People with asthma take a powdered drug twice a day, often away from home and sometimes with stiff or weak hands. They need a pocket dry powder inhaler that holds a month's doses, works by their own breath alone and is thrown away when empty.

The drug maker delivers the doses in one continuous foil strip, 15 mm wide. It has 60 sealed pockets at a pitch of 11 mm, each 7 mm along the strip, 10.2 mm across it and 2.5 mm deep. Numerals 2 mm high run along one edge of the flat lid. The foil keeps out damp, so each dose must stay sealed until the patient wants it. The patient must be able to read its number before inhaling.

A single control has to make a dose ready. Patients will stop halfway, change their minds and push too hard. The mouthpiece and air openings must stay covered in a pocket or handbag.

The maker is a plastics moulder who assembles by machine in a clean room, without glue or grease.

| Need | Target or limit |
|---|---|
| Yearly volume | 2,000,000 |
| Height and width, closed for the pocket | 95 × 80 mm at most |
| Thickness over everything, closed | 28 mm at most |
| Mass, full | 45 g at most |
| Thumb force to ready a dose | 20 N at most |
| Control forced at the end of its travel | 20 N at the thumb, no damage |
| Action broken off and undone | no dose skipped or half presented |
| Air drawn at 4 kPa suction | 50 L/min at least |
| Clearing used foil | once a day at most (2 doses) |

The designer's answer:

**What the brief asks of the inside**

Sixty pockets at 11 mm make 660 mm of strip. It must be stored, moved on by exactly one pitch, opened and cleared away inside 95 × 80 mm. The hard cases are a stroke stopped halfway and a 20 N push at the end of travel.

**1. One coil, and the used strip leaves**

Wound loosely, a layer takes 2.9 mm: pocket, foil and a little air. About 640 mm of strip then lies in a chamber 50 mm across, and the rest is on its way out.

The alternative is to keep the used strip on a second coil. Half used, the two coils are each 35 mm across, so their centres must stand 35 mm apart, and each needs about 25 mm on its outer side when full. Side by side that is 85 mm, over the width limit. On a slant they fit the width but stand 68 mm high. That leaves 27 mm for guide, piercer and mouthpiece, which take about 31 mm above the coil here.

So the used strip runs into a side chamber about 37 mm long, room for three pockets. A clear door opens it, and the patient tears the foil off on a toothed edge.

**2. One lever carries the mouthpiece and pierces as it shuts**

Peeling the lid would leave 660 mm of lid foil to wind up on a second driven spool. Piercing needs only a short press. The lever brings up a pocket as it opens and presses two blades into it as it shuts. The housing stops the lever, so the depth doesn't depend on the thumb.

The pivot lies 24.3 mm to the left of the blades, which therefore rise 0.42 mm per degree (24.3 × π/180). Their 1.9 mm depth is cleared in about 4.5 degrees, before the strip moves.

**3. A wheel with four vanes**

The vanes' heads sit in the 4 mm lands between pockets. Four pitches make 44 mm round, a radius of 7.0 mm, and a quarter turn is one dose. With three vanes the radius would be 5.25 mm and the pockets would hang to 2.75 mm from the axis, inside the 3.3 mm radius of the shaft. With four they pass the hub by 0.15 mm.

**4. A dog that drives both ways, not a ratchet**

A plain ratchet stopped at half stroke leaves the strip 5.5 mm on, and the blades come down on a land. Instead, a dog on a springy ring enters the gap between two vanes:

- From 10 degrees of lever travel, a rider climbs a track in the rear shell and lifts the dog 1.4 mm. The dog's back pushes a lock off the wheel.
- From 22 to 112 degrees the dog turns the wheel. It spans 55 of the gap's 62 degrees, so if the lever goes back, the wheel goes back too.
- At 112 degrees the rider drops off the track and the lock takes the next vane. The rider returns beneath the track, so the wheel stands still on closing.
- The lever stops at 120 degrees, which leaves 8 degrees for play and wind-up.

One gap remains. On closing, the rider comes free of the track at about 6 degrees, but the blades reach the foil only at 4.5. If the lever is opened again from there, it passes over an unopened dose. So before release the coupling must be keyed to the pin 4 degrees nearer the track. The rider then comes free at about 2 degrees, with the blades 1.9 − 2 × 0.42 = 1.1 mm deep, and each step above comes 4 degrees earlier. Turning back near the shut end must then be tested.

**5. The chassis guides and locks the strip**

The coil shrinks as it empties, so the strip's direction changes. A round nose of 8 mm radius takes it whatever the coil's size. Two rails carry the edges while the pockets hang between them, 0.5 mm off the floor. The same acetal piece holds the wheel's lock and the cap's springy catch. Both are unstressed at rest, so they don't creep in storage.

**6. Blades and air**

The blade tips stay 0.5 mm above the pocket's floor. Air goes in through one slit and out through the other; most of the breath passes two bypass slots into a swirl chamber, then a grid that breaks up clumps.

Three restrictions lie in series: inlets 30 mm² (two of 4.4 mm), bypass 28 mm² (two of 3 × 4.7 mm) and grid 36 mm² (ten of 1.5 × 2.4 mm). Together they act like 17.9 mm². At 4 kPa the ideal speed is 82 m/s, so with a coefficient of 0.7 the flow is 0.7 × 17.9 × 82 × 0.06 = about 62 L/min. The dose window is an open hole and lets in some more.

**7. Lever, pivot and the 20 N push**

The thumb ledge is 56 mm from the pivot, so 20 N gives 1.1 N·m at the open stop. Two cheeks straddle the housing, and two hidden ribs, 1 mm thick, stiffen the lever between its pivot shoulder and the mouthpiece. A pin with flats makes the drive turn with the lever. Under its head it widens to 6.8 mm, because there it is driven by the softer ABS cheek.

That isn't yet enough for the 20 N push: before release the inlets' rims must be reinforced, round the same bores, to bring their stress down to 13/20 = 65% of today's at most. Rims and notches must then be tested, as 21 N leaves the notches hardly any margin.

**8. Cap and door**

The cap covers mouthpiece, inlets and dose window. Its hinge axis lies 1.6 mm outside the rear face, so that it can fold back 175 degrees. This keeps the open cap away from the face, but costs more thickness than the brief allows. Hinge and door nib together may stand only 28 − 26 = 2 mm proud of the body, so before release the hinge must drop below the lever's deck and sink, heels included, into the rear shell, with a hollow there for the open cap's edge; the cap will then open less far, and whether it still clears the face has to be tested. The model still lacks the sunken hinge, the hollow, the reinforced inlet rims, the turned coupling, its overload slip, and door and cap hinges that bear more or unclip. The door turns on moulded journals and clicks over a detent.

**Making**

All pieces but the bought strip are injection moulded.

- Shells, ABS: parted at the seam, with walls of about 1.4 mm. Pegs, sockets and ribs lie along the draw. A window hidden by the lever's cheek forms the underside of the track.
- Lever, ABS: drawn along the mouthpiece, which is cored from both ends to meet at the grid. Slides form the flanks, grip and latch.
- Cap, PP: slides form its jaws and catch. Door, clear PC: drawn off its back, with slides for the flanks.
- Pin, coupling, chassis and piercer, acetal; wheel, PA6, so that unlike plastics rub where it meets the shaft and lock.
- Bought: the filled strip. I ask for score lines between the pockets and five empty pockets in front, to thread and test with.

**Assembly**

1. Lay the rear shell hollow side up; fit coupling, wheel and chassis from above.
2. Lay in the coil and thread its leader over the chassis and round the wheel.
3. Press on the front shell: pegs locate it and four clips hold it.
4. Press the piercer into the lever, bring the lever over the housing and push in the pin.
5. Snap on the door, then the cap at half open.
6. Test piercing and flow on the last empty pocket.

**Check against the brief**

| Target | Verdict |
|---|---|
| 2,000,000 a year | To be tested: moulded pieces with snap and press fits, no glue or grease, suit a machine line, but its rate is unproven |
| 95 × 80 mm | Met: 86.3 × 69.1 mm with the cap shut |
| 28 mm thick | Missed: the body is 26 mm, but hinge heels and door nib make it 32 mm |
| 45 g | Met: 39 g calculated, with 4 g of strip |
| Thumb force 20 N | To be tested: freeing the latch is estimated at 6 N; piercing force is unmeasured |
| 20 N at end of travel | Missed by estimate: the inlets' rims yield locally from about 13 N, the lever's notches from about 21 N |
| Stroke broken off | Missed: before 112 degrees the dog takes the wheel back, but a lever closed to about 5 degrees and reopened skips a dose |
| 50 L/min | To be tested: about 62 L/min calculated |
| Used foil once a day | Met: room for 3 doses, and a day uses 2 |
| Doses sealed until wanted | To be tested: the blades reach only the pocket brought up, but the sealed foil first bends round the 8 mm nose and must stay tight |
| Number readable | Met: the window shows about 2.6 mm of the lid's edge, and the numerals are 2 mm high |
| Openings covered | To be tested: the shut cap covers them, but estimates of its catch's hold run from 1.6 to 4.6 N |

Weak spots that stay open:

- The drive has no overload slip. With the strip jammed hard, the dog's ring takes a set from an estimated 3 N at the lever's tip. The coupling needs a slip that lets go below that and catches again in the same position.
- No spring carries the lever to its open stop; the hand must do it. Trials with stiff and weak hands must show whether one is needed.
- Forced past their stops, the open door's hinge yields from about 4 N at its tip and the cap's jaws from about 16 N at the rim. Before release both must be made stronger, or unclip before they yield.

design.py (build123d, millimetres) builds the pieces and their assembly, and ends with product, the parts list, where each made piece names the folder of its shop programs. Its other words: bodies: what moves as one, the first standing still; joins: how the copies of a body hold; joints: a tree, each at 0 in the pose drawn; holds_by: the pair that keeps a setting, or hand, or load; lifted: off the floor for this move; flexible: thin and springy; stops: copies that meet at the end of a range; followers: pushed along until they touch; order: each copy with the way it comes from, and how far; show: about six seconds of the product at work; prop: only held or worked on; pushed: stays until it is moved on; bends: pressed aside as the other moves; in_place: wound, tied or threaded where it sits; limbs: a latch, tab or flap that bends as part of its piece; yearly: how many are made in a year; spec: the ratings, loads, sizes and flows of such a product; turn: leaves its place by turning.

FILE: design.py
"""Multi-dose dry powder inhaler: one lever advances a coiled blister strip and pierces a dose."""
from functools import cache
from math import acos, degrees, pi, radians, sqrt, tan

from build123d import *


# Pieces are built lying flat: x to the right, y up the inhaler, z toward its front. STAND sets them upright.
STAND = Rot(90, 0, 0)
LOW = (Align.CENTER, Align.CENTER, Align.MIN)
wall, gap, play, draft, core_draft, press = 1.4, 0.25, 0.16, 0.6, 1, 0.08
lean = tan(radians(draft))

# Barrel: each side is an arc with a crown and a rounded corner
half, step = 13, 11.5  # half thickness; the same where cap and door lap over
right_c, right_r, right_crown, right_corner = Vector(-31.5, 37.5), 65, 32, 4
left_c, left_r, left_corner = Vector(23.4, 37.5), 59, 3
scoop_angle, scoop_r, scoop_deep, scoop_crown = 19, 28, 0.75, 150
saddle_y, saddle_r = 99.6, 33  # the curve on which the cap's rim sits

# Shells
arch_c, arch_r, arch_from, arch_to, end_slope, end_r = Vector(0, 39.2), 29.5, 36, 109, 19, 1.2
pivot, hub_r, lobe_r = Vector(-24.3, 51.5), 10, 6.2
divider_r, lug_x, lug_y, seam_gap, edge_r = 53, -32.3, 35, 0.3, 0.5
label_deep, label_low, label_top, label_corner = 0.35, 3.6, 59, 4.5
gate_at, pip_d, notch_w, dish_deep = (3, 36), 1.7, 4.6, 0.5
neck, neck_wall, drum_r, bearing_d = 10.95, 1.1, 9.9, 6.8  # between the lever's cheeks
lap, chute_x, chute_top, teeth_z = 0.6, -29.7, 42.5, (3, 5.5, 8)
peg_d, peg_long, post_d, boss_d, web, peg_play, peg_float = 1.8, 3.8, 2.5, 3.7, 1.2, 0.06, 0.25
gate_room, thrust_r = 0.6, 4.2  # room for the gates' vestiges on lever and wheel; the wheel's thrust boss
corner_pegs, arch_peg, pillar_r = [(-11.6, 4.9), (18.6, 4.9), (-24, 38)], (-6, 59), 2.6
clips = [(-6, 2, -1), (13, 2, -1), (-16, 60, 1), (13.5, 60, 1)]  # x, a height inside base or top, and the way out
clip_long, clip_w, clip_t, clip_barb = 6.5, 3.8, 1.2, 0.55

# Lever; rows are height, half length, half width
mouth_rows = [(70.5, 18.7, 7.8), (73, 16.7, 7.2), (75, 15.4, 6.9), (78, 13.7, 6.6), (81, 12.3, 6.3), (83.7, 11.5, 6.1)]
deck_l, deck_y, inlet_x, inlet_d, window_w, window_z, foot_r = 40, 71, 15.9, 4.4, 6.4, 6.9, 1.5
pimple_r, pimple_high, pimple_angle, pimple_step, pimple_pitch, pimple_rows = 1.1, 0.4, 29.2, 2.1, 2.4, (2, 3, 4, 3, 4, 3, 2)
ledge_x, ledge_y, ledge_t, ledge_r = 30.8, 61.9, 1.1, 13
hollow_rows = [(69, 18, 5.9), (74, 14.5, 5.6), (78.5, 12, 5.3)]
lever_swing, cheek_in = 120, 11.3
brace_x, brace_long, brace_low, brace_z, brace_t, brace_r = -17, 25, 65.5, 6.9, 1, 0.5
socket_l, socket_w, socket_y, seat, ring_y, ring_high, grid_t = 12, 6, 72.5, 2.8, 74, 0.2, 1
latch_x, latch_t, latch_w, latch_barb, latch_lead, keeper_y = 26.4, 1, 12, 0.65, 1.5, 50.5
head_d, head_t = 7.4, 0.8

# Strip and piercer
doses, pitch, strip_w, strip_z, foil, pocket_l, pocket_w, pocket_deep = 60, 11, 15, 2.1, 0.2, 7, 10.2, 2.5
coil_c, coil_r, coil_step, half_turns, guide_r, dose_x = Vector(3.5, 27.5), 24.9, 1.45, 12, 27.3, 0.2
guide_from, guide_to, nose_r, nose_from, rail, web_r = 42, 110, 8, -45, 1.1, 17.3
blade_w, blade_root, blade_tip, blade_deep, blade_t, bypass_w, plate_low, plate_top = 3.2, 0.65, 4, 1.9, 0.85, 3, 0.05, 1.2

# Drive; angles run round the pivot
vanes, wheel_back, wheel_front, vane_r, vane_t, tip_angle, vane_rest, hold_r = 4, -6.2, 9.1, 6.8, 1.4, 28, -74.5, 7.45
leaf_low, leaf_t, leaf_r, collar_r, slot_w, slot_to = -9, 1.1, 7.9, 3.9, 0.9, 120
dog_r, dog_angle, dog_taper, rider_w, rider_r = 8.2, 55, 15, 2.4, 9.4
track_in, track_out, lift, dip, ramp, lift_at, lost_motion = 8.45, 9.75, 1.4, 0.7, 50, 10, 22
lock_root, lock_foot, lock_t, lock_bend, lock_way, lock_span, shoe_from, backlash = Vector(-4.5, 55.6), Vector(5, 62.2), 2.1, 2.7, -61, 32, -22, 0.22
key_d, wing_d, key_t, key_play, barb, barb_w, barb_seat, split_long = 4.6, 6.8, 3.2, 0.04, 0.4, 1.4, 0.6, 8

# Door
door_t, door_top, door_foot, door_waist, nib_at, nib_angle = 1.2, 38, -16.3, (-20.2, 21), Vector(-21.2, 21), 113
door_pivot, door_swing, stub_d, stub_high, knuckle_r = Vector(-18.5, 2.3), 90, 2, 1.05, 1.7
tab_x, tab_root, tab_top, slit_w, detent_y = -24.6, 14.5, 26, 2.1, 24

# Cap; rows are height, half length, half width
cap_rows = [(64, 26, 13.1), (70, 24.2, 13), (74.5, 21.8, 12.7), (79, 18.8, 12), (83, 15.6, 11), (86.3, 12.6, 9.6)]
cap_t, cap_corner, cap_crown, cap_swing, rib_x, bead_z, bead_y = 1.2, 7.5, 3, 175, 13, 11.2, 66.7
hinge_back, hinge_y, hinge_d, hinge_flats, fin_r, fin_w = 14.6, 68.4, 2.6, 2.1, 2.1, 1.4
jaw_r, jaw_off, jaw_mouth, jaw_x, jaw_w = 2.5, 0.3, 1.6, 4.2, 3.8
catch_t, catch_arm_t, catch_root, catch_barb = 0.9, 1.4, 8, 0.55


def polar(r, angle):
    return Vector(r, 0).rotate(Axis.Z, angle)


arch_end = arch_c + polar(arch_r, arch_from)
wrap_r = vanes * pitch / (2 * pi)
lid_y = arch_c.Y + guide_r + foil / 2
rail_r, floor_r = guide_r - foil / 2 - 0.03, guide_r - pocket_deep - 0.5
rails = (strip_z - pocket_w / 2 - 0.3, strip_z + pocket_w / 2 + 0.3)
nose_off = guide_r - nose_r
nose_c = arch_c + polar(nose_off, guide_from)
chassis_pegs = [arch_peg, (nose_c.X, nose_c.Y)]
pegs = corner_pegs + chassis_pegs
leaf_top, journal, ramp_run = leaf_low + leaf_t, (bearing_d - play) / 2, 1 / tan(radians(ramp))
track_low, track_top = leaf_top - dip, leaf_low + lift
coupling_home = vane_rest - (tip_angle + dog_angle) / 2 + 1 - lost_motion  # the dog's taper takes a degree
drop_at = lost_motion + 360 / vanes
track_from = coupling_home + lift_at + degrees((rider_w / 2 - dip * ramp_run) / track_out)
track_to = coupling_home + drop_at - degrees(rider_w / 2 / track_out)
lock_c = lock_root + (pivot - lock_root).rotate(Axis.Z, -lock_bend)  # the lock's arcs lie round the pivot while the dog lifts it
shoe_in, shoe_out, lips_z = dog_r - 0.3, dog_r + 1.2, wheel_back + lift + 0.1
blade_under = [(blade_root, plate_low), (blade_root + 0.5, -0.8), (blade_tip, -blade_deep)]
blade_open = blade_root + blade_t + 0.15
hinge_reach, hinge_top = jaw_x + jaw_w / 2 + gap + fin_w, hinge_y + fin_r + gap


def level(y):
    """A sketch plane across the inhaler at height y; its own y runs toward the back."""
    return Plane((0, y, 0), x_dir=(1, 0, 0), z_dir=(0, 1, 0))


def radial(centre, way=1):
    """A sketch plane for revolving about a centre: radius, then z."""
    return Plane(centre, x_dir=(way, 0, 0), z_dir=(0, -way, 0))


def block(x0, x1, y0, y1, z0, z1):
    return Solid.make_box(x1 - x0, y1 - y0, z1 - z0, Plane((x0, y0, z0)))


def sector(centre, r0, r1, a0, a1):
    """A piece of a ring."""
    with BuildSketch() as shape:
        with Locations(centre):
            Polygon((0, 0), *[polar(2 * r1, a) for a in (a0, (a0 + a1) / 2, a1)], align=None)
            Circle(r1, mode=Mode.INTERSECT)
            Circle(r0, mode=Mode.SUBTRACT)
    return shape.sketch


def end_y(x):
    """Height of the sloping face on which the lever's free end shuts."""
    return arch_end.Y + (x - arch_end.X) * tan(radians(end_slope))


@cache
def barrel(inset=0):
    """The outer form that shells, lever and door share, or that form less a wall."""
    with BuildPart() as form:
        for centre, way, r, crown, corner in ((right_c, -1, right_r, right_crown, right_corner), (left_c, 1, left_r, left_r, left_corner)):
            with BuildPart():
                with BuildSketch(radial(centre, way)) as side:
                    Rectangle(r + 1, 2 * (half - inset), align=(Align.MIN, Align.CENTER))
                    with Locations(Location((r - crown, 0), 180)):
                        Circle(crown - inset, mode=Mode.INTERSECT)
                    fillet([v for v in side.vertices() if v.X > r / 2], corner - inset)
                revolve(axis=Axis(centre, (0, 0, 1)))
                with Locations((-way * 25, centre.Y)):
                    Box(50, 84, 3 * half, mode=Mode.INTERSECT)
        centre = right_c + polar(right_r - scoop_deep + scoop_r, scoop_angle)
        with BuildSketch(radial(centre)):  # thumb scoop
            Rectangle(2 * scoop_r, 3 * half, align=(Align.MIN, Align.CENTER))
            with Locations((scoop_r + scoop_crown, 0)):
                Circle(scoop_crown - inset, mode=Mode.SUBTRACT)
        revolve(axis=Axis(centre, (0, 0, 1)), mode=Mode.SUBTRACT)
    return form.part


@cache
def saddle(grow=0):
    """All that lies above the cap's seat."""
    with BuildPart() as form:
        with BuildSketch(Plane.XY.rotated((-30, 0, 0))):
            with Locations(Location((0, saddle_y), 90)):
                Circle(saddle_r + grow)
        revolve(axis=Axis.X, revolution_arc=60)
    return form.part


def between_flanks(at, z, angle):
    """The space between two flanks: z to each side at this point, narrowing toward the angle for draft."""
    with BuildPart() as form:
        with BuildSketch(Location(at, angle) * Plane.XZ.location):
            Polygon(*[(x, side * (z - x * lean)) for x, side in ((-70, -1), (70, -1), (70, 1), (-70, 1))], align=None)
        extrude(amount=90, both=True)
    return form.part


between_cheeks = between_flanks(pivot, cheek_in, 90)
inside_door = between_flanks((door_foot, 0), half - door_t, 180)
under_stop = Location(pivot, -lever_swing) * Pos(-pivot) * barrel()  # the housing's side, where the open lever meets it


def outline(inset=0):
    """The housing along its seam; the barrel trims it left and right."""
    arch_left = arch_c + polar(arch_r, arch_to)
    far_left, foot = arch_left + polar(40, arch_to + 90), door_foot + 0.1
    divider_top = (left_c.X - sqrt(divider_r**2 - (left_c.Y - lug_y) ** 2), lug_y)
    divider_low = (foot, left_c.Y - sqrt(divider_r**2 - (left_c.X - foot) ** 2))
    with BuildSketch() as shape:
        with BuildLine():
            Polyline(divider_low, (foot, 0), (45, 0), (45, end_y(45)), arch_end)
            CenterArc(arch_c, arch_r, arch_from, arch_to - arch_from)
            Polyline(arch_left, far_left, (far_left.X, door_top), (lug_x, door_top), (lug_x, lug_y), divider_top)
            RadiusArc(divider_top, divider_low, -divider_r)
        make_face()
        fillet(shape.vertices().sort_by_distance(arch_end)[0], end_r)
        if inset:
            offset(amount=-inset)
    return shape.sketch


def cheek_zone(grow=0):
    """Where the shells are recessed for the lever's cheeks: round the hub, then back round a lobe."""
    r, to_arch = hub_r + gap, arch_c - pivot
    a, b, d = r + lobe_r, arch_r - lobe_r, to_arch.length
    turn = degrees(acos((a * a + d * d - b * b) / (2 * a * d))) - to_arch.get_angle(Vector(1, 0))
    lobe_top = pivot + polar(a, turn) + polar(lobe_r, arch_to + 6)
    run_out = lobe_top + polar(2.4, arch_to - 84)
    with BuildSketch() as shape:
        with BuildLine():
            CenterArc(pivot, r, -90, 90 + turn)
            RadiusArc(pivot + polar(r, turn), lobe_top, lobe_r)
            Polyline(lobe_top, run_out, (run_out.X, 80), (-50, 80), (-50, pivot.Y - r), (pivot.X, pivot.Y - r))
        make_face()
        if grow:
            offset(amount=grow, kind=Kind.INTERSECTION)
    return shape.sketch


def door_zone(grow=0):
    """Where the shells are recessed for the door's flanks."""
    with BuildSketch() as shape:
        with BuildLine():
            edge = ThreePointArc((door_foot, -3), door_waist, (lug_x + 0.3, door_top))
            Polyline(edge @ 1, (-45, door_top), (-45, -3), edge @ 0)
        make_face()
        if grow:
            offset(amount=grow, kind=Kind.INTERSECTION)
    return shape.sketch


def label_shape():
    with BuildSketch() as shape:
        with BuildLine():
            by_hub = CenterArc(pivot, hub_r + 2.8, 0, -52)
            corners = [(-21.2, 37.4), (-9.5, label_low), (17.2, label_low), (17.8, label_top), ((by_hub @ 0).X, label_top)]
            widest = (27.8, right_c.Y)
            Line(by_hub @ 1, corners[0])
            ThreePointArc(corners[0], (-13.2, 22), corners[1])
            Line(corners[1], corners[2])
            TangentArc(widest, corners[2], tangent=(0, -1))
            TangentArc(widest, corners[3], tangent=(0, 1))
            Polyline(corners[3], corners[4], by_hub @ 0)
        make_face()
        fillet([shape.vertices().sort_by_distance(c)[0] for c in corners], label_corner)
    return shape.sketch


@cache
def housing(inset, front):
    """One half of the housing as a solid, from the seam up; with an inset, the room in it."""
    with BuildPart() as form:
        with BuildSketch():
            add(outline(inset))
            if inset > wall / 2:  # chute for the spent strip
                with Locations((chute_x, chute_top)):
                    Rectangle(15, chute_top - lug_y + 0.2, align=Align.MAX)
        extrude(amount=half + 1, taper=core_draft if inset else draft)
        add(barrel(inset), mode=Mode.INTERSECT)
        with Locations(pivot):
            Cone(drum_r - inset, drum_r - inset - step * lean, step, align=LOW)
        extrude(Pos(0, 0, neck - inset * neck_wall / wall) * cheek_zone(inset), 5, mode=Mode.SUBTRACT)
        extrude(Pos(0, 0, step - inset) * door_zone(inset), 5, mode=Mode.SUBTRACT)
        if front:  # ledge for the cap's rim
            add(saddle(inset) & block(-20, 20, 55, 80, step - inset, 20), mode=Mode.SUBTRACT)
        if not inset:
            fillet([e for e in form.edges() if e.bounding_box().max.Y < 0.2 and e.center().Z > 1 and e.center().X > door_foot + 1], edge_r)
    return form.part


def seam(inset, front):
    return -housing(inset, front).faces().sort_by(Axis.Z)[0]


def shell_windows(front):
    """Openings for the piercer and the lever's latch, and for the cap's catch or its hinge jaws."""
    with BuildPart() as cut:
        with BuildSketch(Plane.XY.offset(-2)):
            with Locations((-0.65, lid_y + 1.4)):  # the piercer swings in from the left
                Rectangle(socket_l + 3.7, 6)
        extrude(amount=2 + (step if front else half) - wall - 0.3, taper=draft)
        with BuildSketch(Plane.XY.offset(-2)):
            with Locations((latch_x + gap, end_y(latch_x))):  # with room for the latch to bend
                Rectangle(latch_t + 2, 5)
        extrude(amount=2 + latch_w / 2 + 0.4, taper=draft)
        if front:
            add(block(-notch_w / 2, notch_w / 2, arch_c.Y + floor_r - 1.5, deck_y, 9, half - wall))
        else:
            add([block(x - jaw_w / 2 - gap, x + jaw_w / 2 + gap, hinge_y - jaw_r - jaw_off - gap, deck_y, 9, half) for x in (-jaw_x, jaw_x)])
    return cut.part


def tear_notches():
    """Scallops that leave bevelled teeth on the edge over the door"""
    with BuildPart() as cut:
        with Locations(*[Location((lug_x - 0.5, door_top, z), (0, -90, 0)) for z in teeth_z]):
            Cone(0.6, 1.2, 3.2, align=LOW)
    return cut.part


def clip_notches(reach=8):
    """Notches in the rear shell's base and top, each with two ledges for a clip's barbs"""
    with BuildPart() as cut:
        for x, y, way in clips:
            with BuildSketch(level(y).shift_origin((x, y, 0))):
                w, under = clip_w / 2 + 0.1, clip_long - 0.1
                side = [(w, -1), (w, under), (w + 0.7, under), (w + 0.7, under + 2.2)]
                Polygon(*side, *[(-u, v) for u, v in reversed(side)], align=None)
            extrude(amount=way * reach)
    return cut.part


def inside_clips():
    """All that lies inward of the clips, with draft."""
    return extrude(Pos(0, 0, -10) * outline(wall - 0.2), 11, taper=draft, mode=Mode.PRIVATE)


def shell(front):
    """What both shells have, built with the outside upward."""
    rim, floor = seam_gap if front else 0, half - 1
    with BuildPart() as room:
        add(housing(wall, front))
        extrude(Pos(0, 0, -1) * seam(wall - 0.08, front), 1 + rim + 0.01, taper=1)
        extrude(Pos(0, 0, half - wall - label_deep) * label_shape(), 1, mode=Mode.SUBTRACT)  # the wall stays even under the label
        with BuildSketch(Plane.XY.offset(floor)):  # ribs that guide the coil's edge
            with Locations(coil_c), PolarLocations(pillar_r - 0.4, 6, 15):
                Rectangle(19, 1.05, align=(Align.MIN, Align.CENTER))
        extrude(amount=strip_w / 2 + gap + (strip_z if front else -strip_z) - floor, taper=draft, mode=Mode.SUBTRACT)
        with BuildSketch(Plane.XY.offset(floor)):  # pillars meet in the coil's eye, so that a grip can't pinch the strip
            with Locations(coil_c):
                Circle(pillar_r)
                Circle(pillar_r - 1.15, mode=Mode.SUBTRACT)
        extrude(amount=-floor, taper=draft, mode=Mode.SUBTRACT)
        if front:  # ribs that keep the strip on the vanes
            with BuildSketch(Plane.XY.offset(neck - 0.5)):
                with Locations(pivot), PolarLocations(hold_r, 3, 105, 105):
                    Rectangle(1.9, 1.1, align=(Align.MIN, Align.CENTER))
            extrude(amount=1 - neck, taper=draft, mode=Mode.SUBTRACT)
            with Locations((pivot.X, pivot.Y, neck - neck_wall - gate_room)):  # thrust boss: it keeps the gate on a vane's end off the wall
                Cone(thrust_r, thrust_r + 0.2, neck_wall, align=LOW, mode=Mode.SUBTRACT)
        with BuildSketch(Plane.XY.offset(floor)):  # keeper for the latch; wall between coil and spent strip
            with Locations((latch_x + latch_t + 0.02, keeper_y - 0.1)):
                Rectangle(6, 1.25, align=Align.MIN)
            with Locations((chute_x + 0.2, lug_y + 0.5)):
                Rectangle(1.2, chute_top - lug_y - 0.5, align=Align.MIN)
        extrude(amount=-floor - 0.8, taper=draft, mode=Mode.SUBTRACT)
        with BuildSketch(Plane.XY.offset(floor)):  # rib that keeps the chassis from tilting
            with Locations((catch_root + 1.2, arch_c.Y + floor_r - 1.4)):
                Rectangle(1.05, 3.6)
        extrude(amount=(bead_z if front else rail - rails[0] + 0.1) - floor, taper=draft, mode=Mode.SUBTRACT)
        with Locations(*[(x, y, web / 2) for x, y in pegs]):
            r = (post_d if front else boss_d) / 2
            Cone(r, r + step * lean, step, align=LOW, mode=Mode.SUBTRACT)
    with BuildPart() as piece:
        add(housing(0, front))
        with BuildPart():  # the door's knuckle
            with BuildSketch():
                with Locations(door_pivot):
                    Circle(knuckle_r)
                    Rectangle(2.8, 2.2, rotation=38, align=(Align.MIN, Align.CENTER))
            extrude(amount=step, taper=draft)
            add(barrel(door_t + 0.35), mode=Mode.INTERSECT)
        if front:  # lapped seam with a shadow gap
            split(bisect_by=Plane.XY.offset(rim))
            extrude(Pos(0, 0, -lap) * seam(lap + 0.05, front), lap + rim + 0.2)
        else:
            extrude(seam(lap, front), lap, mode=Mode.SUBTRACT)
        for hollow in (room.part, shell_windows(front), tear_notches()):
            add(hollow, mode=Mode.SUBTRACT)
        with Locations(pivot):
            Cylinder(bearing_d / 2, half, align=LOW, mode=Mode.SUBTRACT)
        with BuildPart():  # journal on which the door turns, bevelled on the side from which the door clicks on
            with Locations((door_pivot.X, door_pivot.Y, step - 1)):
                Cylinder(stub_d / 2, 1 + stub_high, align=LOW)
            split(bisect_by=Plane((door_pivot.X - stub_d / 2, 0, step + 0.25), z_dir=(0.8, 0, -1)))
        extrude(Pos(0, 0, half - label_deep) * label_shape(), label_deep + 0.1, taper=-35, mode=Mode.SUBTRACT)
    return piece.part


def make_front_shell():
    with BuildPart() as piece:
        add(shell(True))
        for x, y, r in ((0, bead_y + 0.8, 7.3), (nib_at.X, nib_at.Y + 1, 5.5)):  # finger dishes under the cap and at the door
            ball = (r * r + dish_deep**2) / (2 * dish_deep)
            with Locations((x, y, half + ball - dish_deep)):
                Sphere(ball, rotation=(90, 0, 90), mode=Mode.SUBTRACT)
        with Locations((nib_at.X - 1.2, nib_at.Y, step)):  # pad that takes up the door's side play
            Cylinder(1.2, 0.17, align=LOW)
        with Locations((*gate_at, half - wall - label_deep - 0.15)):  # gate: a pad inside, a stepped dimple and a pip outside
            Cone(3.5, 4.5, 0.3, align=LOW)
        with BuildSketch(radial((*gate_at, half))):
            Polygon((0, 0), (0, -0.8), (2.3, -0.8), (2.4, -0.55), (3.1, -0.55), (3.8, -label_deep), (3.8, 0), align=None)
        revolve(axis=Axis((*gate_at, 0), (0, 0, 1)), mode=Mode.SUBTRACT)
        with Locations((*gate_at, half - 1)):
            Cone(pip_d / 2 + 0.2, pip_d / 2, 1, align=LOW)
        with Locations(*[(x, y, web / 2 - peg_long) for x, y in pegs]):  # locating pegs
            Cone(peg_d / 2 - peg_long * lean, peg_d / 2, peg_long, align=LOW)
        chamfer(piece.edges().group_by(Axis.Z)[0], 0.3)
        with BuildPart():  # split clips in base and top
            for x, y, way in clips:
                with BuildSketch(level(y).shift_origin((x, y, 0))):
                    w, tip = clip_w / 2, clip_long + 1.8
                    Polygon((w - clip_t, -0.8), (w, -0.8), (w, clip_long), (w + clip_barb, clip_long), (w + clip_barb, clip_long + 0.3), (w - 0.3, tip), (w - clip_t, tip), align=None)
                    mirror(about=Plane.YZ)
                extrude(amount=way * 8)
            extrude(outline(0.1), 10, both=True, mode=Mode.INTERSECT)
            add(inside_clips(), mode=Mode.SUBTRACT)
    return piece.part


def track_window():
    """The opening, hidden by the lever's cheek, through which the mould forms the track's underside"""
    return extrude(Pos(0, 0, track_low) * sector(pivot, track_in - 0.1, track_out, track_from - 1, track_to + 1), -half - track_low, taper=-draft, mode=Mode.PRIVATE)


def cam_track():
    """A ledge on a curved wall. The coupling's rider climbs onto it, drops off its end after a full stroke, and returns beneath it"""
    with BuildPart() as track:
        extrude(Pos(0, 0, track_low) * sector(pivot, track_in, track_out + 0.3, track_from - 4, track_to + 4), track_top - track_low)
        for angle, way, z in ((lift_at, 1, leaf_top), (drop_at, -1, track_top)):  # its ends slope like the rider's
            slope = Plane((0, way * rider_w / 2, z), z_dir=(0, way, -way * ramp_run))
            split(bisect_by=Plane(Location(pivot, coupling_home + angle) * slope.location))
        extrude(Pos(0, 0, track_top) * sector(pivot, track_out - 0.05, track_out + 1, track_from - 4, track_to + 4), 0.4 - neck - track_top, taper=-draft)
    return track.part

def make_rear_shell():
    with BuildPart() as piece:
        add(shell(False))
        with Locations(*[(x, y, web / 2) for x, y in pegs]):  # sockets for the pegs
            Cone(peg_d / 2 + 0.08, peg_d / 2 + 0.08 - 11 * lean, 11, align=LOW, mode=Mode.SUBTRACT)
        with Locations((pivot.X, pivot.Y, neck)):  # relief that passes the gate on the rim of the lever's rear cheek
            Cylinder(hub_r + gate_room, half - neck, align=LOW, mode=Mode.SUBTRACT)
        with Locations((tab_x - slit_w / 2, detent_y, step)):  # detent for the door
            Cone(1.25, 0.35, 0.9, align=LOW)
        with BuildPart():  # the cap's hinge: each pin lies between two fins, whose heels stop the open cap near its crown
            with BuildSketch(Plane.YZ.shift_origin((0, hinge_y, hinge_back))):
                face, over = half - hinge_back, hinge_top - hinge_y
                heel_y, _, heel_z = cap_rows[3]
                heel = [Vector(p).rotate(Axis.Z, cap_swing) for p in ((over, face + 0.7), (heel_y - hinge_y, heel_z - hinge_back))]
                Polygon((-14, face - 0.6), (0.6, face - 0.6), (0.6, 1.2), *heel, heel[1] + Vector(-1, -0.3), align=None)
                Circle(fin_r)
            extrude(amount=hinge_reach + 1, both=True)
            with BuildSketch(Plane.XY.offset(half - 1)):
                with Locations(*[(x + side * (hinge_reach - jaw_x - fin_w / 2), hinge_y) for x in (-jaw_x, jaw_x) for side in (-1, 1)]):
                    Rectangle(fin_w - 0.1, 30)
            extrude(amount=7, taper=draft, mode=Mode.INTERSECT)
            for x in (-jaw_x, jaw_x):  # the flats let the jaws on only while the cap stands half open
                with BuildSketch(Plane.YZ.shift_origin((0, hinge_y, hinge_back)).offset(x)):
                    Circle(hinge_d / 2)
                    Rectangle(hinge_flats, hinge_d + 1, mode=Mode.INTERSECT)
                extrude(amount=jaw_w / 2 + 0.5, both=True)
    return piece.part.mirror(Plane.XY) + cam_track() - track_window() - clip_notches()


def key_section(angle=0, d=key_d):
    """The hole for the pivot pin: a round with two flats."""
    with BuildSketch() as shape:
        Circle((d + key_play) / 2)
        Rectangle(key_t + key_play, 2 * key_d, rotation=angle, mode=Mode.INTERSECT)
    return shape.sketch


def lever_room(inset):
    """The hollow under shoulders, deck and mouthpiece."""
    more = (wall - inset) / 2
    with BuildPart() as room:
        add(barrel(inset))
        add(saddle(inset), mode=Mode.SUBTRACT)
        with BuildSketch(level(deck_y - 11)):
            Rectangle(deck_l - 2, 2 * (step - inset * 0.85))
        extrude(amount=11 - inset * 0.93, taper=draft)
        for y, a, b in hollow_rows:
            with BuildSketch(level(y + more)):
                Ellipse(a + more, b + more)
        loft()
    return room.part


def make_lever():
    floor, (tip_y, tip_a, tip_b) = hollow_rows[-1][0], mouth_rows[-1]
    with BuildPart() as room:
        add(lever_room(wall))
        with BuildSketch(level(brace_low)):  # two ribs carry the open stop's bending from shoulder to mouthpiece
            with Locations((brace_x, -brace_z), (brace_x, brace_z)):
                SlotOverall(brace_long, brace_t)
        extrude(amount=10, taper=-draft, mode=Mode.SUBTRACT)
        on_ribs = [e for e in room.edges(Select.LAST) if abs(abs(e.center().Z) - brace_z) < brace_t]
        fillet([e for e in on_ribs if e.center().Y > brace_low + 1 and abs(e.tangent_at().Y) < 0.9], brace_r)
        add(under_stop)
        extrude(outline(-gap), half, both=True)
        add(between_cheeks, mode=Mode.INTERSECT)
        with BuildSketch(level(socket_y)):  # socket for the piercer
            RectangleRounded(socket_l + 2, socket_w + 2, 2)
        extrude(amount=floor + 0.5 - socket_y, taper=-draft, mode=Mode.SUBTRACT)
        with BuildSketch(level(socket_y)) as socket:
            RectangleRounded(socket_l, socket_w, 1)
        extrude(amount=seat)
        extrude(Pos(0, seat, 0) * socket.sketch, floor - socket_y - seat, taper=draft)
        with Locations(*[(0, ring_y, side * (socket_w / 2 + ring_high - 0.6)) for side in (-1, 1)]):  # grooves for its beads
            Cylinder(0.6, socket_l - 3, rotation=(0, 90, 0))
    with BuildPart() as piece:
        add(barrel())
        add(saddle(), mode=Mode.SUBTRACT)
        with BuildPart() as deck:
            add(block(-deck_l / 2, deck_l / 2, deck_y - 11, deck_y, -step, step))
            fillet(deck.edges().filter_by(Axis.X).group_by(Axis.Y)[-1], edge_r)
        with BuildSketch():  # the flanks follow the housing
            with Locations((0, pivot.Y)):
                Rectangle(88, 40, align=(Align.CENTER, Align.MIN))
            add(outline(-gap) - cheek_zone(-gap), mode=Mode.SUBTRACT)
        extrude(amount=half + 1, both=True, mode=Mode.INTERSECT)
        with Locations(pivot):
            Cylinder(hub_r, 2 * half)
        with BuildPart() as mouth:
            add(block(-deck_l / 2 - 1, deck_l / 2 + 1, deck_y - 1, deck_y, 1 - step, step - 1))
            for y, a, b in mouth_rows:
                with BuildSketch(level(y)):
                    Ellipse(a, b)
            loft()
            fillet([e for e in mouth.edges(Select.LAST) if abs(e.center().Y - deck_y) < 0.01 and e.geom_type != GeomType.LINE], foot_r)
            for y, less in ((floor + grid_t, 1.5), (tip_y, 1.2)):
                with BuildSketch(level(y)):
                    Ellipse(tip_a - less, tip_b - less)
            loft(mode=Mode.SUBTRACT)
            fillet(mouth.edges().group_by(Axis.Y)[-1], 0.4)
        for column, count in enumerate(pimple_rows):  # grip
            z = (column - len(pimple_rows) // 2) * pimple_pitch
            r = right_r - right_crown + sqrt((right_crown + pimple_high - pimple_r) ** 2 - z * z)
            with Locations(*[right_c + polar(r, pimple_angle + (k - (count - 1) / 2) * pimple_step) + (0, 0, z) for k in range(count)]):
                Sphere(pimple_r, rotation=(0, 0, 180))
        with BuildPart():  # thumb ledge, a crescent
            with BuildSketch(Plane.YZ.shift_origin((0, ledge_y, 0)).offset(ledge_x - 3.8)):
                Circle(15, align=(Align.MAX, Align.CENTER))
                with Locations((-ledge_t, 0)):
                    Circle(21, align=(Align.MAX, Align.CENTER), mode=Mode.SUBTRACT)
            extrude(amount=5)
            with Locations((ledge_x - ledge_r, ledge_y, 0)):
                Cylinder(ledge_r, 6, rotation=(90, 0, 180), mode=Mode.INTERSECT)
        add(room.part, mode=Mode.SUBTRACT)
        with BuildSketch(level(floor - 0.5)):  # grid
            with GridLocations(2.3, 3.2, 5, 2):
                Rectangle(1.5, 2.4)
        extrude(amount=grid_t + 1, mode=Mode.SUBTRACT)
        with BuildSketch(level(deck_y - 3)):  # air inlets and dose window
            with Locations((-inlet_x, 0), (inlet_x, 0)):
                Circle(inlet_d / 2)
            with Locations((0, -window_z - 4)):
                RectangleRounded(window_w, 8, 1.2)
        extrude(amount=12, mode=Mode.SUBTRACT)
        with BuildPart():  # latch, whose shoulder stops the shut lever
            with BuildSketch():
                out, low = latch_x + latch_t, keeper_y - 2.3
                tip = [(latch_x + 0.1, low), (out - 0.1, low), (out + latch_barb, keeper_y - 0.9), (out + latch_barb, keeper_y - latch_barb), (out, keeper_y)]
                Polygon(*tip, (out, end_y(out)), (out + 1.4, end_y(out + 1.4)), (latch_x + 0.4, 64), (latch_x - 0.05, 64), align=None)
            extrude(amount=latch_w / 2, both=True)
            for side in (-1, 1):  # its corners lead it into the housing, whatever the lever's side play
                split(bisect_by=Plane((0, low, side * (latch_w / 2 - latch_lead)), z_dir=(0, 0.6, -side)))
        extrude(Pos(pivot) * key_section(), -half, mode=Mode.SUBTRACT)
        extrude(Pos(pivot) * key_section(d=wing_d), half, mode=Mode.SUBTRACT)  # the front cheek drives the pin by its wings
        for z, d, deep in ((half, head_d + 0.3, head_t), (-half, key_d + 1, barb_seat)):  # seats for the pin's head and barbs
            with Locations((pivot.X, pivot.Y, z)):
                Cylinder(d / 2, 2 * deep, mode=Mode.SUBTRACT)
    return piece.part


def make_piercer():
    """Built upright, from the blister's lid: a plate with two blades, and a hollow plug over the outlet."""
    shoulder = socket_y - lid_y
    with BuildPart() as blade:  # it slits the lid from its point backward, and holds the uncut flap down, away from the opening above it
        with BuildSketch(Plane.YZ):
            Polygon(*blade_under, (blade_tip, blade_t - blade_deep), (blade_open + 0.2, -0.2), (blade_open, plate_low), align=None)
        extrude(amount=blade_w / 2, both=True)
        for side in (-1, 1):
            split(bisect_by=Plane((0, blade_tip, -blade_deep), z_dir=(side * 0.5, -1, -0.75)))
    with BuildPart() as piece:
        with BuildSketch(Plane.XY.offset(plate_low)):
            with Locations((0, -1.85)):
                RectangleRounded(socket_l + 1, socket_w + 4.3, 1.5)
        extrude(amount=plate_top - plate_low)
        with BuildSketch(Plane.XY.offset(plate_top)):
            RectangleRounded(socket_l + 1, socket_w + 0.6, 1.5)
        extrude(amount=shoulder - plate_top, taper=core_draft)
        with BuildSketch(Plane.XY.offset(shoulder)):
            RectangleRounded(socket_l + press, socket_w + press, 1 + press / 2)
        extrude(amount=seat - 0.2)
        chamfer(piece.edges().group_by(Axis.Z)[-1], 0.25)
        with PolarLocations(0, 2), Locations((-2.2, socket_w / 2 + ring_high - 0.6, ring_y - lid_y)):  # beads that click into the socket
            Cylinder(0.6, 4, rotation=(0, 90, 0))
        with BuildSketch(Plane.XY.offset(shoulder + seat)):  # swirl chamber and its two bypass slots
            RectangleRounded(socket_l - 1.8, socket_w - 1.8, 1.8)
            with PolarLocations(0, 2), Locations((3.3, socket_w / 2)):
                Rectangle(bypass_w, 5)
        extrude(amount=plate_top - shoulder - seat, taper=draft, mode=Mode.SUBTRACT)
        extrude(blade_openings(), plate_top, mode=Mode.SUBTRACT)
        with Locations((0, -strip_z)), PolarLocations(0, 2):
            add(blade.part)
    return piece.part


def blade_openings():
    """The piercer's air inlet and outlet, one over each blade."""
    with BuildSketch() as shape:
        with Locations((0, -strip_z)), PolarLocations(0, 2), Locations((0, blade_open)):
            Rectangle(blade_w + 0.4, blade_tip + 0.05 - blade_open, align=(Align.CENTER, Align.MIN))
    return shape.sketch


def make_pivot_pin():
    with BuildPart() as piece:
        with BuildSketch(Plane.XZ):  # shank with a lead-in
            w, under = key_t / 2, barb_seat - half - 0.1
            side = [(w - 0.3, -half), (w, under), (w, half - head_t)]
            Polygon(*side, *[(-x, z) for x, z in reversed(side)], align=None)
        extrude(amount=key_d, both=True)
        with BuildSketch(Plane.XZ):  # a barb on each flat
            side = [(w - 0.2, -half), (w + barb, under - 0.05), (w + barb, under)]
            Polygon(*side, *[(-x, z) for x, z in reversed(side)], align=None)
        extrude(amount=barb_w / 2, both=True)
        with BuildSketch(Plane.XZ):  # the tip is split along the load of the lever's stop
            with Locations((0, -half)):
                SlotOverall(2 * split_long, 1, rotation=90)
        extrude(amount=key_d, both=True, mode=Mode.SUBTRACT)
        with BuildSketch(Plane.XZ):  # under the head the flats run out into two wings, with a lead-in
            r, wing = key_d / 2, wing_d / 2
            Polygon((0, -half), (r, -half), (r, cheek_in), (wing - 0.3, cheek_in), (wing, cheek_in + 0.3), (wing, half), (0, half), align=None)
        revolve(axis=Axis.Z, mode=Mode.INTERSECT)
        with BuildSketch(radial((0, 0, half))):  # head with its gate dimple and pip
            r = head_d / 2
            Polygon((0, -head_t), (r, -head_t), (r, -0.15), (r - 0.15, 0), (1.4, 0), (1.1, -0.25), (0.45, -0.25), (0.45, 0), (0, 0), align=None)
        revolve(axis=Axis.Z)
    return piece.part


def make_drive_coupling():
    """At rest the dog lies clear of the wheel. On the track it fills the gap between two vanes, so it drives both ways, and its back lifts the lock."""
    end, collar, shoulder, root = neck - 0.15, neck_wall - neck + 0.08, wheel_back - 0.05, journal + 0.15
    with BuildPart() as piece:
        with BuildSketch(Plane.XZ):  # shaft with thrust collar
            Polygon((0, -end), (journal, -end), (journal, collar), (collar_r, collar), (collar_r, shoulder), (root, shoulder), (root - (end - shoulder) * lean, end), (0, end), align=None)
        revolve(axis=Axis.Z)
        with BuildSketch(Plane.XY.offset(leaf_low)):  # a slot makes a leaf of the flange, springy along the shaft and stiff round it
            Circle(leaf_r)
            add(dog := sector((0, 0), collar_r + slot_w + 0.1, dog_r, -dog_angle / 2, dog_angle / 2))
            SlotArc(Edge.make_circle(collar_r + slot_w / 2, start_angle=-slot_to, end_angle=slot_to), slot_w, mode=Mode.SUBTRACT)
        extrude(amount=leaf_t)
        extrude(Pos(0, 0, leaf_top) * dog, wheel_back - 0.15 - leaf_top, taper=dog_taper)
        with BuildSketch(Plane.YZ.offset(leaf_r - 0.5)):  # rider, ramped at both ends
            w, run = rider_w / 2, leaf_t * ramp_run
            Polygon((-w, leaf_low), (w - run, leaf_low), (w, leaf_top), (run - w, leaf_top), align=None)
        extrude(amount=rider_r - leaf_r + 0.5)
        with BuildSketch() as bore:  # keyed, with grooves that pass the pin's barbs
            add(key_section(-coupling_home))
            Rectangle(key_t + 2 * barb + 0.1, barb_w + 0.2, rotation=-coupling_home)
        extrude(amount=end, both=True, taper=-draft, mode=Mode.SUBTRACT)
    return piece.part


def make_index_wheel():
    long, bore = wheel_front - wheel_back, journal + 0.15 + play / 2
    with BuildPart() as piece:
        with BuildSketch(Plane.XY.offset(wheel_back)):  # the vanes' heads fill the lands between the pockets
            side = [(0, -vane_t / 2), (vane_r - 2, -vane_t / 2), polar(vane_r - 1.3, -tip_angle / 2), polar(vane_r + 1, -tip_angle / 2)]
            with PolarLocations(0, vanes):
                Polygon(*side, *[(x, -y) for x, y, *_ in reversed(side)], align=None)
            Circle(vane_r, mode=Mode.INTERSECT)
            Circle(bore + 0.8)
        extrude(amount=long, taper=draft)
        with Locations((0, 0, wheel_back)):
            Cone(bore, bore - long * lean, long, align=LOW, mode=Mode.SUBTRACT)
    return piece.part


def make_chassis():
    with BuildPart() as piece:
        with BuildSketch() as guide:  # arch that carries the strip's edges, with a round nose that leads the strip in from a coil of any size
            add(sector(arch_c, floor_r - rail, rail_r, guide_from, guide_to))
            add(sector(nose_c, floor_r - rail - nose_off, rail_r - nose_off, nose_from, guide_from))
        extrude(amount=rails[1] + rail, taper=draft)
        extrude(guide.sketch, rails[0] - rail, taper=draft)
        for centre, less, start, end in ((arch_c, 0, guide_from, guide_to + 2), (nose_c, nose_off, nose_from - 2, guide_from)):  # channel for the pockets
            with BuildSketch(Location(centre, start) * radial((-less, 0)).location):
                Polygon((floor_r, rails[0] + 0.15), (rail_r + 1, rails[0] - 0.05), (rail_r + 1, rails[1] + 0.05), (floor_r, rails[1] - 0.15), align=None)
            revolve(axis=Axis(centre, (0, 0, 1)), revolution_arc=end - start, mode=Mode.SUBTRACT)
        with BuildSketch():  # web between the shells' posts
            add(sector(arch_c, web_r, floor_r - rail / 2, guide_from, guide_to - 1))
            with Locations(*chassis_pegs):
                Circle(2.1)
            add(sector(nose_c, 2, floor_r - rail / 2 - nose_off, nose_from + 5, guide_from + 5))
            with Locations(arch_peg):  # a round hole sets the chassis; a slot that points at it takes up the scatter between the pegs
                Circle((peg_d + peg_play) / 2, mode=Mode.SUBTRACT)
            with Locations(nose_c):
                SlotCenterPoint((0, 0), (nose_c - arch_peg).normalized() * peg_float, peg_d + peg_play, mode=Mode.SUBTRACT)
        extrude(amount=web / 2, both=True)
        with BuildSketch() as arm:  # lock arm, which runs on as a rib to the guide
            with BuildLine():
                Line(lock_foot, lock_c + polar((shoe_in + shoe_out) / 2, vane_rest + lock_span - 10))
            trace(line_width=lock_t)
        extrude(amount=lips_z + 0.4, taper=draft)
        extrude(arm.sketch, web / 2 - 0.1)
        with BuildSketch() as head:  # its slot takes a vane's head, square on both sides
            add(sector(lock_c, vane_r + 0.3, shoe_out, vane_rest - lock_span, vane_rest + lock_span))
            back, ahead = (polar(vane_r, vane_rest + side * tip_angle / 2 - lock_way).Y + side * backlash for side in (-1, 1))
            with Locations(Location(pivot, lock_way) * Pos(0, back)):
                Rectangle(2 * dog_r, ahead - back, align=Align.MIN, mode=Mode.SUBTRACT)
            add(sector(lock_c, shoe_in - 0.06, shoe_out, vane_rest - lock_span, vane_rest + lock_span))
            chamfer(head.vertices().sort_by_distance(pivot)[:4], 0.2)
        extrude(amount=lips_z, taper=draft)
        with BuildSketch(Plane.XY.offset(lips_z + 0.5)):  # its shoe, ramped where the dog runs in
            add(sector(lock_c, shoe_in, shoe_out - 0.15, vane_rest - lock_span, vane_rest + lock_span - 1))
            with Locations(Location(pivot, vane_rest + shoe_from)):
                Polygon((dog_r - 2.3, 0.9), (dog_r + 1.7, -0.9), (dog_r + 1.7, -3), (dog_r - 2.3, -3), align=None, mode=Mode.SUBTRACT)
        extrude(amount=wheel_back - lips_z - 0.5)
        front = bead_z - 0.1
        back = front - catch_arm_t
        with BuildSketch(Plane.XY.offset(back)) as arm:  # springy arm of the cap's catch, rooted on the front rail
            with Locations(arch_c):
                Circle(rail_r - 0.4)
                Circle(floor_r - rail + 0.15, mode=Mode.SUBTRACT)
            with Locations((gap - notch_w / 2, arch_c.Y)):
                Rectangle(catch_root + 4, floor_r + 0.5, align=Align.MIN, mode=Mode.INTERSECT)
        extrude(amount=catch_arm_t)
        extrude(split(arm.sketch, Plane.YZ.offset(catch_root + 0.2), mode=Mode.PRIVATE), rails[1] + rail / 2 - back)
        with BuildSketch(Plane.YZ):  # the catch, which shows in the front notch
            low, nose, back = arch_c.Y + floor_r, bead_z + catch_barb, front - catch_t
            Polygon((low, back), (bead_y + 1.7, back), (bead_y + 1.7, front - 0.1), (bead_y + 0.9, nose), (bead_y + 0.55, nose), (bead_y - 0.05, front), (low, front), align=None)
        extrude(amount=notch_w / 2 - gap, both=True)
    return piece.part


def tangent_angle(c1, r1, c2, r2):
    """The angle at which a strip that runs anticlockwise leaves one circle and meets the next."""
    return Vector(1, 0).get_angle(c2 - c1) - degrees(acos((r1 - r2) / (c2 - c1).length))


def make_blister_strip():
    """As threaded: out of the coil, over the chassis and round the wheel. The last empty pocket of the leader lies under the piercer."""
    rise, leave, down = tangent_angle(coil_c, coil_r, nose_c, nose_r), tangent_angle(arch_c, guide_r, pivot, wrap_r), 174
    with BuildLine() as line:
        for k in reversed(range(half_turns)):
            CenterArc(coil_c - polar(coil_step * (k % 2), rise), coil_r - k * coil_step, rise + 180 * (k + 1), 180)
        Line(coil_c + polar(coil_r, rise), nose_c + polar(nose_r, rise))
        CenterArc(nose_c, nose_r, rise, guide_from - rise)
        CenterArc(arch_c, guide_r, guide_from, leave - guide_from)
        Line(arch_c + polar(guide_r, leave), pivot + polar(wrap_r, leave))
        wrap = CenterArc(pivot, wrap_r, leave, down - leave)
        PolarLine(wrap @ 1, 12.5, down + 90)
    path = line.wire()
    first = path.param_at_point((0, arch_c.Y + guide_r)) * path.length - dose_x - pocket_l / 2 - doses * pitch
    with BuildPart() as piece:
        extrude(Pos(0, 0, strip_z) * Face(path.offset_2d(foil / 2)), strip_w / 2, both=True)
        with BuildSketch(Plane.XY.offset(strip_z)):  # pockets
            for k in range(int((path.length - first - pocket_l) / pitch) + 1):
                a, m, b = ((first + k * pitch + share * pocket_l) / path.length for share in (0, 0.5, 1))
                deepest = path @ m + (path % m).rotate(Axis.Z, 90) * pocket_deep
                add(Face(Wire([*path.trim(a, b).edges(), Edge.make_three_point_arc(path @ a, deepest, path @ b)])))
        extrude(amount=pocket_w / 2, both=True)
        with BuildSketch(Plane.XY.offset(strip_z)):  # the pocket under the piercer is hollow
            with Locations((dose_x, lid_y - pocket_deep + foil / 2)):
                Circle(pocket_l / 2 + foil, align=(Align.CENTER, Align.MIN))
            with Locations(arch_c):
                Circle(guide_r - foil / 2, mode=Mode.INTERSECT)
        extrude(amount=pocket_w / 2 - foil, both=True, mode=Mode.SUBTRACT)
        for way in (-1, 1):  # its lid is slit, and two flaps hang under the blades
            add(block(-blade_w / 2 - 1, blade_w / 2 + 0.1, lid_y - 0.6, lid_y + 1, *sorted(strip_z + way * z for z in (blade_root - 0.1, blade_tip))), mode=Mode.SUBTRACT)
            with BuildSketch(Plane((0, lid_y, strip_z), x_dir=(0, 0, way), z_dir=(-way, 0, 0))):
                flap = [(z - 0.1, y - 0.1) for z, y in blade_under]
                Polygon(*flap, *[(z - 0.15, y - 0.12) for z, y in reversed(flap)], align=None)
            extrude(amount=blade_w / 2 - 0.2, both=True)
    return piece.part


def make_side_door():
    with BuildPart() as piece:
        with BuildSketch():
            add(door_zone(-0.2))
            split(bisect_by=Plane.XZ, keep=Keep.BOTTOM)
            with Locations(door_pivot):  # the corner that swings past the shell is round
                Rectangle(5, 5, align=(Align.MIN, Align.MAX), mode=Mode.SUBTRACT)
                Circle(door_foot - door_pivot.X - 0.15)
                Circle((stub_d + play) / 2, mode=Mode.SUBTRACT)
        extrude(amount=half + 1, both=True)
        add(barrel(), mode=Mode.INTERSECT)
        add(barrel(door_t - 0.05) & inside_door, mode=Mode.SUBTRACT)
        with BuildSketch(Plane.XY.offset(half - 0.2)):  # finger nib
            with Locations(Location(nib_at, nib_angle)):
                SlotOverall(5.5, 1.4)
        extrude(amount=1.1, taper=15)
        with BuildSketch(Plane.XY.offset(-step)) as slit:  # a slit in the rear flank frees a springy tab and takes the detent
            with Locations((tab_x - slit_w, tab_top + 1)):
                Rectangle(slit_w, tab_top + 1 - tab_root, align=(Align.MIN, Align.MAX))
                Rectangle(6, 1, align=(Align.MIN, Align.MAX))
            fillet(slit.vertices().group_by(Axis.Y)[0], 0.9)
        extrude(amount=-2, mode=Mode.SUBTRACT)
    return piece.part


def cap_form(inset=0):
    with BuildPart() as form:
        for y, a, b in cap_rows:
            down, ends, sides = (1, 0.4, 0.6) if y == cap_rows[-1][0] else (0, 1.2, 1)  # keeps the sloping wall even
            with BuildSketch(level(y - inset * down)):
                RectangleRounded(2 * (a - inset * ends), 2 * (b - inset * sides), cap_corner - inset)
        loft()
        fillet(form.edges().group_by(Axis.Y)[-1], cap_crown - inset)
    return form.part

def make_cap():
    """Built shut, where it covers the mouthpiece."""
    with BuildPart() as room:
        add(cap_form(cap_t))
        with BuildPart(mode=Mode.SUBTRACT):  # two ribs, arched over the mouthpiece
            with BuildSketch(level(deck_y)):
                with Locations((-rib_x, 0), (rib_x, 0)):
                    Rectangle(0.75, 2 * half)
            extrude(amount=16, taper=-draft)
            with BuildSketch(Plane.YZ) as arch:
                Polygon((deck_y - 1.5, -half - 1), (deck_y + 12, 0), (deck_y - 1.5, half + 1), align=None)
                fillet(arch.vertices().sort_by(Axis.X)[-1], 3.5)
            extrude(amount=deck_l / 2, both=True, mode=Mode.SUBTRACT)
        with BuildSketch(Plane.YZ.shift_origin((0, bead_y, bead_z))):  # catch bead, and the pad over which the core leaves
            Polygon((-0.9, 2), (-0.9, 0.5), (-0.3, 0), (0, 0), (0.8, 0.9), (2.4, 0.9), (2.4, 0), (15, -0.15), (15, 2), align=None)
        extrude(amount=notch_w / 2 - 0.3, both=True, mode=Mode.SUBTRACT)
    with BuildPart() as piece:
        add(cap_form())
        add(room.part, mode=Mode.SUBTRACT)
        add(saddle(-0.1), mode=Mode.INTERSECT)
        add(under_rear_rim(), mode=Mode.SUBTRACT)
        for x in (-jaw_x, jaw_x):  # hinge jaws, whose mouths lie square to the prying of the open stop; the thick leg bears it
            with BuildSketch(Plane.YZ.shift_origin((0, hinge_y, -hinge_back)).offset(x)):
                inner = hinge_back - half + cap_t - 0.2
                with Locations((0, -jaw_off)):
                    Circle(jaw_r)
                Polygon((0, jaw_r - jaw_off - 0.05), (1.9, -1.5), (5.2, inner - 0.6), (5.2, inner), (hinge_top - hinge_y, inner), align=None)
                Circle(hinge_d / 2 + 0.1, mode=Mode.SUBTRACT)
                Polygon((0, jaw_mouth / 2), (-1.5, jaw_mouth / 2), (-3, jaw_mouth), (-3, -jaw_mouth), (-1.5, -jaw_mouth / 2), (0, -jaw_mouth / 2), align=None, mode=Mode.SUBTRACT)
            extrude(amount=jaw_w / 2, both=True)
    return piece.part


def under_rear_rim():
    """Cut from the cap's rear wall, so that it swings clear of deck and hinge"""
    return block(-40, 40, 50, hinge_y - 0.2, -30, 0) + block(-hinge_reach - gap, hinge_reach + gap, 50, hinge_top, 0.5 - hinge_back, 0)


on_pivot, on_hinge = STAND * Pos(pivot), Pos(0, hinge_back, hinge_y)

if __name__ == "__main__":
    assembly = Compound(children=[
        STAND * make_rear_shell(),  # Rear shell-1
        STAND * make_front_shell(),  # Front shell-1
        STAND * make_chassis(),  # Chassis-1
        STAND * make_blister_strip(),  # Blister strip-1
        on_pivot * Rot(0, 0, coupling_home) * make_drive_coupling(),  # Drive coupling-1
        on_pivot * Rot(0, 0, vane_rest) * make_index_wheel(),  # Index wheel-1
        on_pivot * make_pivot_pin(),  # Pivot pin-1
        STAND * make_lever(),  # Lever-1
        Pos(0, 0, lid_y) * make_piercer(),  # Piercer-1
        STAND * make_side_door(),  # Side door-1
        on_hinge * Rot(-cap_swing, 0, 0) * on_hinge.inverse() * STAND * make_cap(),  # Cap-1
    ])

white, natural, acetal = "#f2f1f3 plastic", "#e8e6e0 plastic", "acetal (POM)"
pivot_at, to_front = [pivot.X, 0, pivot.Y], [0, -1, 0]
lock_x, latch_root, leaf_x = lock_root.X - 3, arch_end.Y + 1, -1
leaf_root = on_pivot * Rot(0, 0, coupling_home) * Pos(leaf_x, 0, leaf_low + leaf_t / 2)
dog_up, dog_down = (degrees(z / (track_in - leaf_x)) for z in (lift, -dip - 0.05))
product = {
    "name": "Dry powder inhaler",
    "yearly": 2000000,
    "pieces": {
        "Front shell": {"folder": "front_shell", "material": "ABS", "finish": white},
        "Rear shell": {"folder": "rear_shell", "material": "ABS", "finish": white},
        "Lever": {"folder": "lever", "material": "ABS", "finish": white},
        "Cap": {"folder": "cap", "material": "PP", "finish": white},
        "Side door": {"folder": "side_door", "material": "PC", "finish": "clear"},
        "Pivot pin": {"folder": "pivot_pin", "material": acetal, "finish": white},
        "Drive coupling": {"folder": "drive_coupling", "material": acetal, "finish": natural},
        "Index wheel": {"folder": "index_wheel", "material": "PA6", "finish": natural},
        "Chassis": {"folder": "chassis", "material": acetal, "finish": natural},
        "Piercer": {"folder": "piercer", "material": acetal, "finish": natural},
        "Blister strip": {"bought": "filled foil blister strip, scored between its pockets, 60 doses and an empty leader", "material": "aluminium foil laminate", "finish": "aluminium", "grams": 4, "prop": True, "flexible": True},
    },
    "bodies": {
        "housing": ["Rear shell-1", "Front shell-1", "Chassis-1", "Blister strip-1"],
        "lever": ["Lever-1", "Piercer-1", "Pivot pin-1", "Drive coupling-1"],
        "wheel": ["Index wheel-1"],
        "cap": ["Cap-1"],
        "door": ["Side door-1"],
    },
    "joins": [
        ["Front shell-1", "Rear shell-1", "snap"],  # four split clips; the pegs only locate
        ["Piercer-1", "Lever-1", "press"],  # the fit seals, and two beads lock it
        ["Pivot pin-1", "Lever-1", "snap"],
        # Cap and door click onto their pivots and turn there
        ["Cap-1", "Rear shell-1", "snap"],
        ["Side door-1", "Rear shell-1", "snap"],
        ["Side door-1", "Front shell-1", "snap"],
    ],
    "joints": [
        # Latch, catch and detent hold only when shut; open, lever, cap and door swing freely to their stops
        {"name": "lever", "type": "hinge", "on": "housing", "moves": "lever", "at": pivot_at, "axis": to_front, "range": [0, lever_swing], "holds_by": ["Lever-1", "Rear shell-1"]},
        {"name": "wheel", "type": "hinge", "on": "housing", "moves": "wheel", "at": pivot_at, "axis": to_front, "holds_by": ["Chassis-1", "Index wheel-1"]},
        {"name": "cap", "type": "hinge", "on": "housing", "moves": "cap", "at": [0, hinge_back, hinge_y], "axis": [1, 0, 0], "range": [0, cap_swing], "holds_by": ["Cap-1", "Chassis-1"]},
        {"name": "door", "type": "hinge", "on": "housing", "moves": "door", "at": [door_pivot.X, 0, door_pivot.Y], "axis": to_front, "range": [0, door_swing], "holds_by": ["Side door-1", "Rear shell-1"], "lifted": True},
    ],
    "stops": [
        {"joint": "lever", "at": 0, "between": ["Lever-1", "Rear shell-1"]},
        {"joint": "lever", "at": lever_swing, "between": ["Lever-1", "Rear shell-1"]},
        {"joint": "cap", "at": 0, "between": ["Cap-1", "Rear shell-1"]},
        {"joint": "cap", "at": cap_swing, "between": ["Cap-1", "Front shell-1"]},
        {"joint": "door", "at": door_swing, "between": ["Side door-1", "Rear shell-1"]},
    ],
    "limbs": [
        {"name": "lock", "of": "Chassis-1", "box": [[pivot.X - 5, 40, -7], [lock_x, lock_root.Y, 4]], "at": [lock_x, 0, lock_root.Y - 2], "axis": to_front, "range": [0, 4]},
        {"name": "dog", "of": "Drive coupling-1", "box": [[collar_r + 0.1, -leaf_r, leaf_low - 1], [rider_r + 1, leaf_r, wheel_back]], "at": leaf_root.position, "axis": -leaf_root.y_axis.direction, "range": [dog_down - 0.3, dog_up + 0.3]},
        {"name": "latch", "of": "Lever-1", "box": [[latch_x - 0.5, keeper_y - 3, -latch_w / 2 - 0.5], [latch_x + 1.9, latch_root, latch_w / 2 + 0.5]], "at": [latch_x + latch_t / 2, 0, latch_root], "axis": [0, 1, 0], "range": [0, 5]},
        {"name": "catch", "of": "Chassis-1", "box": [[-3, 59, 9.5], [catch_root, 69, 12]], "at": [catch_root, catch_arm_t / 2 - bead_z, arch_c.Y + floor_r], "axis": [0, 0, -1], "range": [0, 5]},
        {"name": "tab", "of": "Side door-1", "box": [[tab_x - 0.5, tab_root, -14], [-15, tab_top + 0.5, -step]], "at": [tab_x + 3, half - door_t / 2, tab_root], "axis": [-1, 0, 0], "range": [0, 5]},
    ],
    "followers": [
        {"joint": "dog", "between": ["dog", "Rear shell-1"], "pushed": True},
        {"joint": "lock", "between": ["lock", "dog"], "toward": -1},
        {"joint": "wheel", "between": ["Index wheel-1", "dog"], "pushed": True},
        {"joint": "latch", "between": ["latch", "Rear shell-1"], "toward": -1},
        {"joint": "catch", "between": ["catch", "Cap-1"], "toward": -1},
        {"joint": "tab", "between": ["tab", "Rear shell-1"], "toward": -1},
    ],
    "bends": [["Blister strip-1", "Index wheel-1"]],
    "spec": {
        "grams": 39,
        "work": [{"drive": "lever", "by": "finger", "out": "wheel", "travel": 360 / vanes, "newtons": 30}],  # N mm: the strip's drag and the lock's ramp
        "loads": [{"joint": "lever", "newtons": 20}],
        "flows": [{"of": "air", "bar": 0.04, "in": [x, 0, deck_y + 1], "out": [0, 0, mouth_rows[-1][0] - 1], "bore": 1.2} for x in (-inlet_x, inlet_x)],
    },
    "order": [
        {"put": ["Rear shell-1"]},
        {"put": ["Drive coupling-1"], "from": to_front, "travel": 30},
        {"put": ["Index wheel-1"], "from": to_front, "travel": 30},
        {"put": ["Chassis-1"], "from": to_front, "travel": 30},
        {"put": ["Blister strip-1"], "in_place": "threaded"},  # coiled beforehand and laid in; only its leader is threaded
        {"put": ["Front shell-1"], "from": to_front, "travel": 30},
        {"group": "mouthpiece", "steps": [{"put": ["Lever-1"]}, {"put": ["Piercer-1"], "from": [0, 0, -1], "travel": 40}]},
        {"put": ["@mouthpiece"], "turn": {"at": pivot_at, "axis": to_front, "angle": 60}, "from": [-1, 0, 0.5], "travel": 50},
        {"put": ["Pivot pin-1"], "from": to_front, "travel": 30},
        {"put": ["Side door-1"], "from": [-1, 0, 0], "travel": 25},
        {"put": ["Cap-1"], "turn": {"at": [0, hinge_back, hinge_y], "axis": [1, 0, 0], "angle": cap_swing - 90}, "from": [0, 1, 0], "travel": 20},
    ],
    "show": [
        {"move": {"lever": drop_at}, "seconds": 1.3},  # the next blister comes up
        {"move": {"dog": 0}, "seconds": 0.1},  # the leaf springs off the track's end, and the lock shuts
        {"move": {"lever": lever_swing}, "seconds": 0.2},
        {"move": {"lever": 0}, "seconds": 1.2},  # pierced
        {"move": {"dog": 0}, "seconds": 0.1},  # it springs up from under the track, ready for the next stroke
        {"move": {"cap": cap_swing}, "seconds": 1.2},
        {"move": {"door": 50}, "seconds": 0.8},
        {"move": {"door": 0}, "seconds": 0.6},
        {"move": {"cap": 0}, "seconds": 1},
    ],
}
